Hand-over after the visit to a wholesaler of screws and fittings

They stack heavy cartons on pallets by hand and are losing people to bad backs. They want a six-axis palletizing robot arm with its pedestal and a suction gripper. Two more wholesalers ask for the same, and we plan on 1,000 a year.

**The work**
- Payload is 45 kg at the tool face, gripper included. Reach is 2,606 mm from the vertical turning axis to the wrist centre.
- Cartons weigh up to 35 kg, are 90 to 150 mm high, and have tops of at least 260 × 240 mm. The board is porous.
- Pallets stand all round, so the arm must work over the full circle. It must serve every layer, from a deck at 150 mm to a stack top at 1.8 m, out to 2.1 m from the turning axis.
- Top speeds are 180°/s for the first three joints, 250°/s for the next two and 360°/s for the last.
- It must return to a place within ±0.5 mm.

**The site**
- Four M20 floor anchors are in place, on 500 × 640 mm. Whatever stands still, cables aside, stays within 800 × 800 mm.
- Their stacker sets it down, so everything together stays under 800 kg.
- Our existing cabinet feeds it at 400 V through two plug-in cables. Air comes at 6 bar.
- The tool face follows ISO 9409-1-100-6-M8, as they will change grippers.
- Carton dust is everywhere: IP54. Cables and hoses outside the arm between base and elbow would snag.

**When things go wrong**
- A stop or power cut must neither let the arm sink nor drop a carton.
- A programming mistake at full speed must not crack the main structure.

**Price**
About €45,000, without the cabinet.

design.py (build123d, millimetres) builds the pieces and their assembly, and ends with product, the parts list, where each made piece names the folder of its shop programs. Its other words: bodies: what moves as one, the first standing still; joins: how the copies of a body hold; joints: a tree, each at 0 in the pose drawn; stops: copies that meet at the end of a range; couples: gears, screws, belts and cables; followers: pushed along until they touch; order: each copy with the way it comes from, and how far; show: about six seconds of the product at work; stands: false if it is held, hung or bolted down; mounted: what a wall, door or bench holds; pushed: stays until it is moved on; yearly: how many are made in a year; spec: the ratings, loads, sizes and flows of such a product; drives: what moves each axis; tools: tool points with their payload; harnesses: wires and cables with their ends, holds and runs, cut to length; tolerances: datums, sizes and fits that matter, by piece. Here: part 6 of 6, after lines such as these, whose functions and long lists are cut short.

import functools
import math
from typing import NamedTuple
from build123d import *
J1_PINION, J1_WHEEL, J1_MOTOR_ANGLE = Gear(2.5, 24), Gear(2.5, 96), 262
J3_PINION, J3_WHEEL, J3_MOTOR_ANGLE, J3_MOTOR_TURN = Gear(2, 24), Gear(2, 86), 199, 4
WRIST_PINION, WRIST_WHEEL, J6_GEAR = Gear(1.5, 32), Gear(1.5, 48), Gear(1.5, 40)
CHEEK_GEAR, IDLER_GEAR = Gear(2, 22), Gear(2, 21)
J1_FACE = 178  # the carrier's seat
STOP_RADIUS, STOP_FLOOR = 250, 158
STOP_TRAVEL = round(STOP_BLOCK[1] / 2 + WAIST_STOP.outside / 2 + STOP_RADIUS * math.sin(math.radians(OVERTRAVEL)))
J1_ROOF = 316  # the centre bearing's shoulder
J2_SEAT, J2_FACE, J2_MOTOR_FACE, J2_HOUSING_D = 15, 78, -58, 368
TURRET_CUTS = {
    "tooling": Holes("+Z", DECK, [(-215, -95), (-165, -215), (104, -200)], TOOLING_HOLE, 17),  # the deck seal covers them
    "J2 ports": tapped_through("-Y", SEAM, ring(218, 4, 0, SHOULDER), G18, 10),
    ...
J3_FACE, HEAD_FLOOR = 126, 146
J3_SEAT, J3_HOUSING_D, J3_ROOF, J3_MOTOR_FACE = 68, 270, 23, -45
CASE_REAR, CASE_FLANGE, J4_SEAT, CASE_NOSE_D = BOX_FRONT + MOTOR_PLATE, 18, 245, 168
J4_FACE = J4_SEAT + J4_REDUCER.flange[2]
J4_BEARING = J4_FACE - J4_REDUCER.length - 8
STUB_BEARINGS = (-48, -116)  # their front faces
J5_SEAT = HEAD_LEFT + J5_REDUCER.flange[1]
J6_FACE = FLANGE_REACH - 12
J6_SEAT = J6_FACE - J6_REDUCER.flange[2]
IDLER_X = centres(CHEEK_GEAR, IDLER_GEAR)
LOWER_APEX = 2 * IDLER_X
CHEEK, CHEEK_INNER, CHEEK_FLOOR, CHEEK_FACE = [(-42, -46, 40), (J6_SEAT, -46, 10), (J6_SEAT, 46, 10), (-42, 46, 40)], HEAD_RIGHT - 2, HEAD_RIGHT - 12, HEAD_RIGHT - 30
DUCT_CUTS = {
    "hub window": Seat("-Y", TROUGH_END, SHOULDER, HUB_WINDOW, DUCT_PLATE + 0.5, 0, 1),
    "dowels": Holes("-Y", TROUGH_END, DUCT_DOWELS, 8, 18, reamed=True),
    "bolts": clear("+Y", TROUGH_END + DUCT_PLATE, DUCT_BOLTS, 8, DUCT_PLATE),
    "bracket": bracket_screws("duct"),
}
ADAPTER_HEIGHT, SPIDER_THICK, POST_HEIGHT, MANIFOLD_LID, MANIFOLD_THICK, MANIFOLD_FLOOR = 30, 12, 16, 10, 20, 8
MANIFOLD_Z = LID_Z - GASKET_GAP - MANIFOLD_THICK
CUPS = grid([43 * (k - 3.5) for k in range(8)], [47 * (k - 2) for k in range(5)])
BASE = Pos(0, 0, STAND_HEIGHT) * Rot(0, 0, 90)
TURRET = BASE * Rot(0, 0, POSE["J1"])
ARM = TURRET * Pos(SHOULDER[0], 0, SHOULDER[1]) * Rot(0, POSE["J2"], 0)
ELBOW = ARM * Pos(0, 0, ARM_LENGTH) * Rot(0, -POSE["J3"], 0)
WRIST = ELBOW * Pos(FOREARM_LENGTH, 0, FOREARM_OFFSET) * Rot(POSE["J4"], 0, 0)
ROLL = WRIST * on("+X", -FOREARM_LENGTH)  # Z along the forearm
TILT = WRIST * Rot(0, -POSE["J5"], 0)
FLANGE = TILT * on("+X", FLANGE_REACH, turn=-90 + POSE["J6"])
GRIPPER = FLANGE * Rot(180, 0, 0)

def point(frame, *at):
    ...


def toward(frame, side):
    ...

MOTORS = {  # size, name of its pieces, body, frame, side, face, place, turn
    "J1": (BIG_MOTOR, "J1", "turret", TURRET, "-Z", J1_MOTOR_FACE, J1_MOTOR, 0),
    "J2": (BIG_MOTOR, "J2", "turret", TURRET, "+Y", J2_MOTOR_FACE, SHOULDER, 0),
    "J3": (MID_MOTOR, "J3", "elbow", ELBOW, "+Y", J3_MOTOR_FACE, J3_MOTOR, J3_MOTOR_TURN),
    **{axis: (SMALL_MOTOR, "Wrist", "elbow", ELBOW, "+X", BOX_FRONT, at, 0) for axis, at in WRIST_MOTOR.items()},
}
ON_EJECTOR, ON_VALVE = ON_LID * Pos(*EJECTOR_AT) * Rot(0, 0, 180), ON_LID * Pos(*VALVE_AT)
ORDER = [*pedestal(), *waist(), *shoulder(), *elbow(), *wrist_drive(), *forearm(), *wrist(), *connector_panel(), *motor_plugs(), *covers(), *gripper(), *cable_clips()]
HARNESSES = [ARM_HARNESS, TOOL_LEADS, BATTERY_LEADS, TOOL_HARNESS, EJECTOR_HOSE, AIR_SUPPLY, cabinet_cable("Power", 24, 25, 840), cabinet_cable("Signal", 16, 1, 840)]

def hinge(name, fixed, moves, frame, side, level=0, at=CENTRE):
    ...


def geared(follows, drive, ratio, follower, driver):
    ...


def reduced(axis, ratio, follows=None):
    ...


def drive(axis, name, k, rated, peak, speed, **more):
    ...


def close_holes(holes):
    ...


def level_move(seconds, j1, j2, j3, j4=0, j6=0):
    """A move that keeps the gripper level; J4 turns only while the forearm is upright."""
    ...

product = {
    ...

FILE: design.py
    "joints": [
        hinge("J1", "base", "turret", BASE, "+Z", J1_FACE + 45),
        hinge("J2", "turret", "lower arm", ARM, "+Y", J2_SEAT),
        hinge("J3", "lower arm", "elbow", ELBOW, "-Y", J3_FACE - 35),
        hinge("J4", "elbow", "forearm", ROLL, "+Z", J4_FACE - 25),
        hinge("J5", "forearm", "wrist", WRIST, "-Y"),
        hinge("J6", "wrist", "flange", TILT, "+X", J6_FACE - 20),
        hinge("J1 input", "turret", "J1 input", TURRET, "+Z", J1_ROOF - 6),
        hinge("J3 input", "elbow", "J3 input", ELBOW, "+Y", J3_ROOF + 5),
        hinge("J4 input", "elbow", "J4 input", ROLL, "+Z", J4_BEARING),
        hinge("J5 input", "wrist", "J5 input", WRIST, "+Y", J5_SEAT),
        hinge("J5 shaft", "elbow", "J5 shaft", WRIST, "+X", STUB_BEARINGS[0]),
        hinge("J6 input", "wrist", "J6 input", TILT, "+X", J6_SEAT),
        hinge("J6 lower shaft", "wrist", "J6 lower shaft", TILT, "-Y", CHEEK_INNER, (LOWER_APEX, 0)),
        hinge("J6 idler", "wrist", "J6 idler", TILT, "-Y", CHEEK_FLOOR - 10, (IDLER_X, 0)),
        hinge("J6 cross shaft", "wrist", "J6 cross shaft", TILT, "-Y", CHEEK_INNER),
        hinge("J6 shaft", "elbow", "J6 shaft", ROLL, "+Z", CASE_REAR),
        {"name": "J1 stop", "type": "slide", "on": "base", "moves": "J1 stop", "at": point(BASE, -STOP_RADIUS, 0, STOP_FLOOR), "axis": toward(BASE, "+Y"), "range": [-STOP_TRAVEL, STOP_TRAVEL]},
        *[hinge(f"{axis} rotor", body, f"{axis} rotor", frame, "+" + side[1], level, at) for axis, (_, _, body, frame, side, level, at, _) in MOTORS.items()],
    ],
    "stops": [{"joint": "J1 stop", "at": side * STOP_TRAVEL, "between": ["Stop block-1", "Base-1"]} for side in (-1, 1)],
    "followers": [{"joint": "J1 stop", "between": ["Stop block-1", "Stop sleeve-1"], "pushed": True}],
    # The wrist shafts are nested, so J4 turns J5 and J6 a little, and J5 turns J6; the controller adds these turns to the motors' own.
    # In truth J5 shaft = 60 / 59 x J5 input + J4, and J6 shaft = J6 cross shaft + J5 + J4; each couple names only its main drive
    "couples": [
        reduced("J1", -35), reduced("J2", 161, "J2 rotor"), reduced("J3", -36), reduced("J4", -69), reduced("J5", -59), reduced("J6", -61),
        geared("J1 rotor", "J1 input", -J1_WHEEL.teeth / J1_PINION.teeth, "J1 pinion-1", "J1 centre gear-1"),
        geared("J3 rotor", "J3 input", -J3_WHEEL.teeth / J3_PINION.teeth, "J3 pinion-1", "J3 centre gear-1"),
        geared("J4 rotor", "J4 input", -WRIST_WHEEL.teeth / WRIST_PINION.teeth, "J4 pinion-1", "J4 wheel-1"),
        geared("J5 shaft", "J5 input", 60 / 59, "J5 mitre gear-1", "J5 mitre gear-2"),
        geared("J5 rotor", "J5 shaft", -WRIST_WHEEL.teeth / WRIST_PINION.teeth, "J5 pinion-1", "J5 wheel-1"),
        geared("J6 lower shaft", "J6 input", -1, "J6 mitre gear-3", "J6 mitre gear-4"),
        geared("J6 idler", "J6 lower shaft", -CHEEK_GEAR.teeth / IDLER_GEAR.teeth, "Idler gear-1", "Cheek gear-2"),
        geared("J6 cross shaft", "J6 idler", -IDLER_GEAR.teeth / CHEEK_GEAR.teeth, "Cheek gear-1", "Idler gear-1"),
        geared("J6 shaft", "J6 cross shaft", 1, "J6 mitre gear-1", "J6 mitre gear-2"),
        geared("J6 rotor", "J6 shaft", -1, "J6 pinion-1", "J6 wheel-1"),
    ],
    # Rated: the motor's torque at standstill x the ratio x 0.7 to 0.8. The payload of 45 kg includes the gripper, so a case weighs 35 kg at most; the cups limit its speed.
    # The J6 motor turns with J4 as well as with J5
    "drives": [
        drive("J1", "J1", 1, 1600, 4800, 180), drive("J2", "J2", 1, 3900, 9000, 180), drive("J3", "J3", 1, 1440, 2900, 180),
        drive("J4", "Wrist", 1, 250, 670, 250), drive("J5", "Wrist", 2, 220, 660, 250, **{"with": "J4"}), drive("J6", "Wrist", 3, 140, 420, 360, **{"with": "J5"}),
    ],
    "tools": [{"on": "Tool flange-1", "at": point(FLANGE, 0, 0, 0), "payload_kg": 45}],
    # The duct plate's dowel holes are reamed in one set-up with the bore on J2, in both pieces, and their distance is measured
    "tolerances": {"Turret": close_holes(TURRET_CUTS["duct dowels"]), "Duct plate": close_holes(DUCT_CUTS["dowels"])},
    "harnesses": HARNESSES,
    "order": ORDER,
    "show": [level_move(1.8, 0, -46, -38), level_move(4, -185, -4, -48, j6=45), level_move(1.3, -185, 20, -24, j4=45, j6=45)],
    "stands": False,
    "mounted": ["Floor rail-1", "Floor rail-2"],
    "spec": {"grams": 706000, "volts": 400, "ip": 54, "mates": [["Tool flange-1", "PCD 100"]],
             "flows": [{"of": "air", "bar": 0.6, "in": point(GRIPPER, *CUPS[0], MANIFOLD_Z + MANIFOLD_FLOOR + 4), "out": point(ON_EJECTOR, 0, 0, 10), "bore": 6}]},  # the vacuum, from the farthest cup to the ejector
}
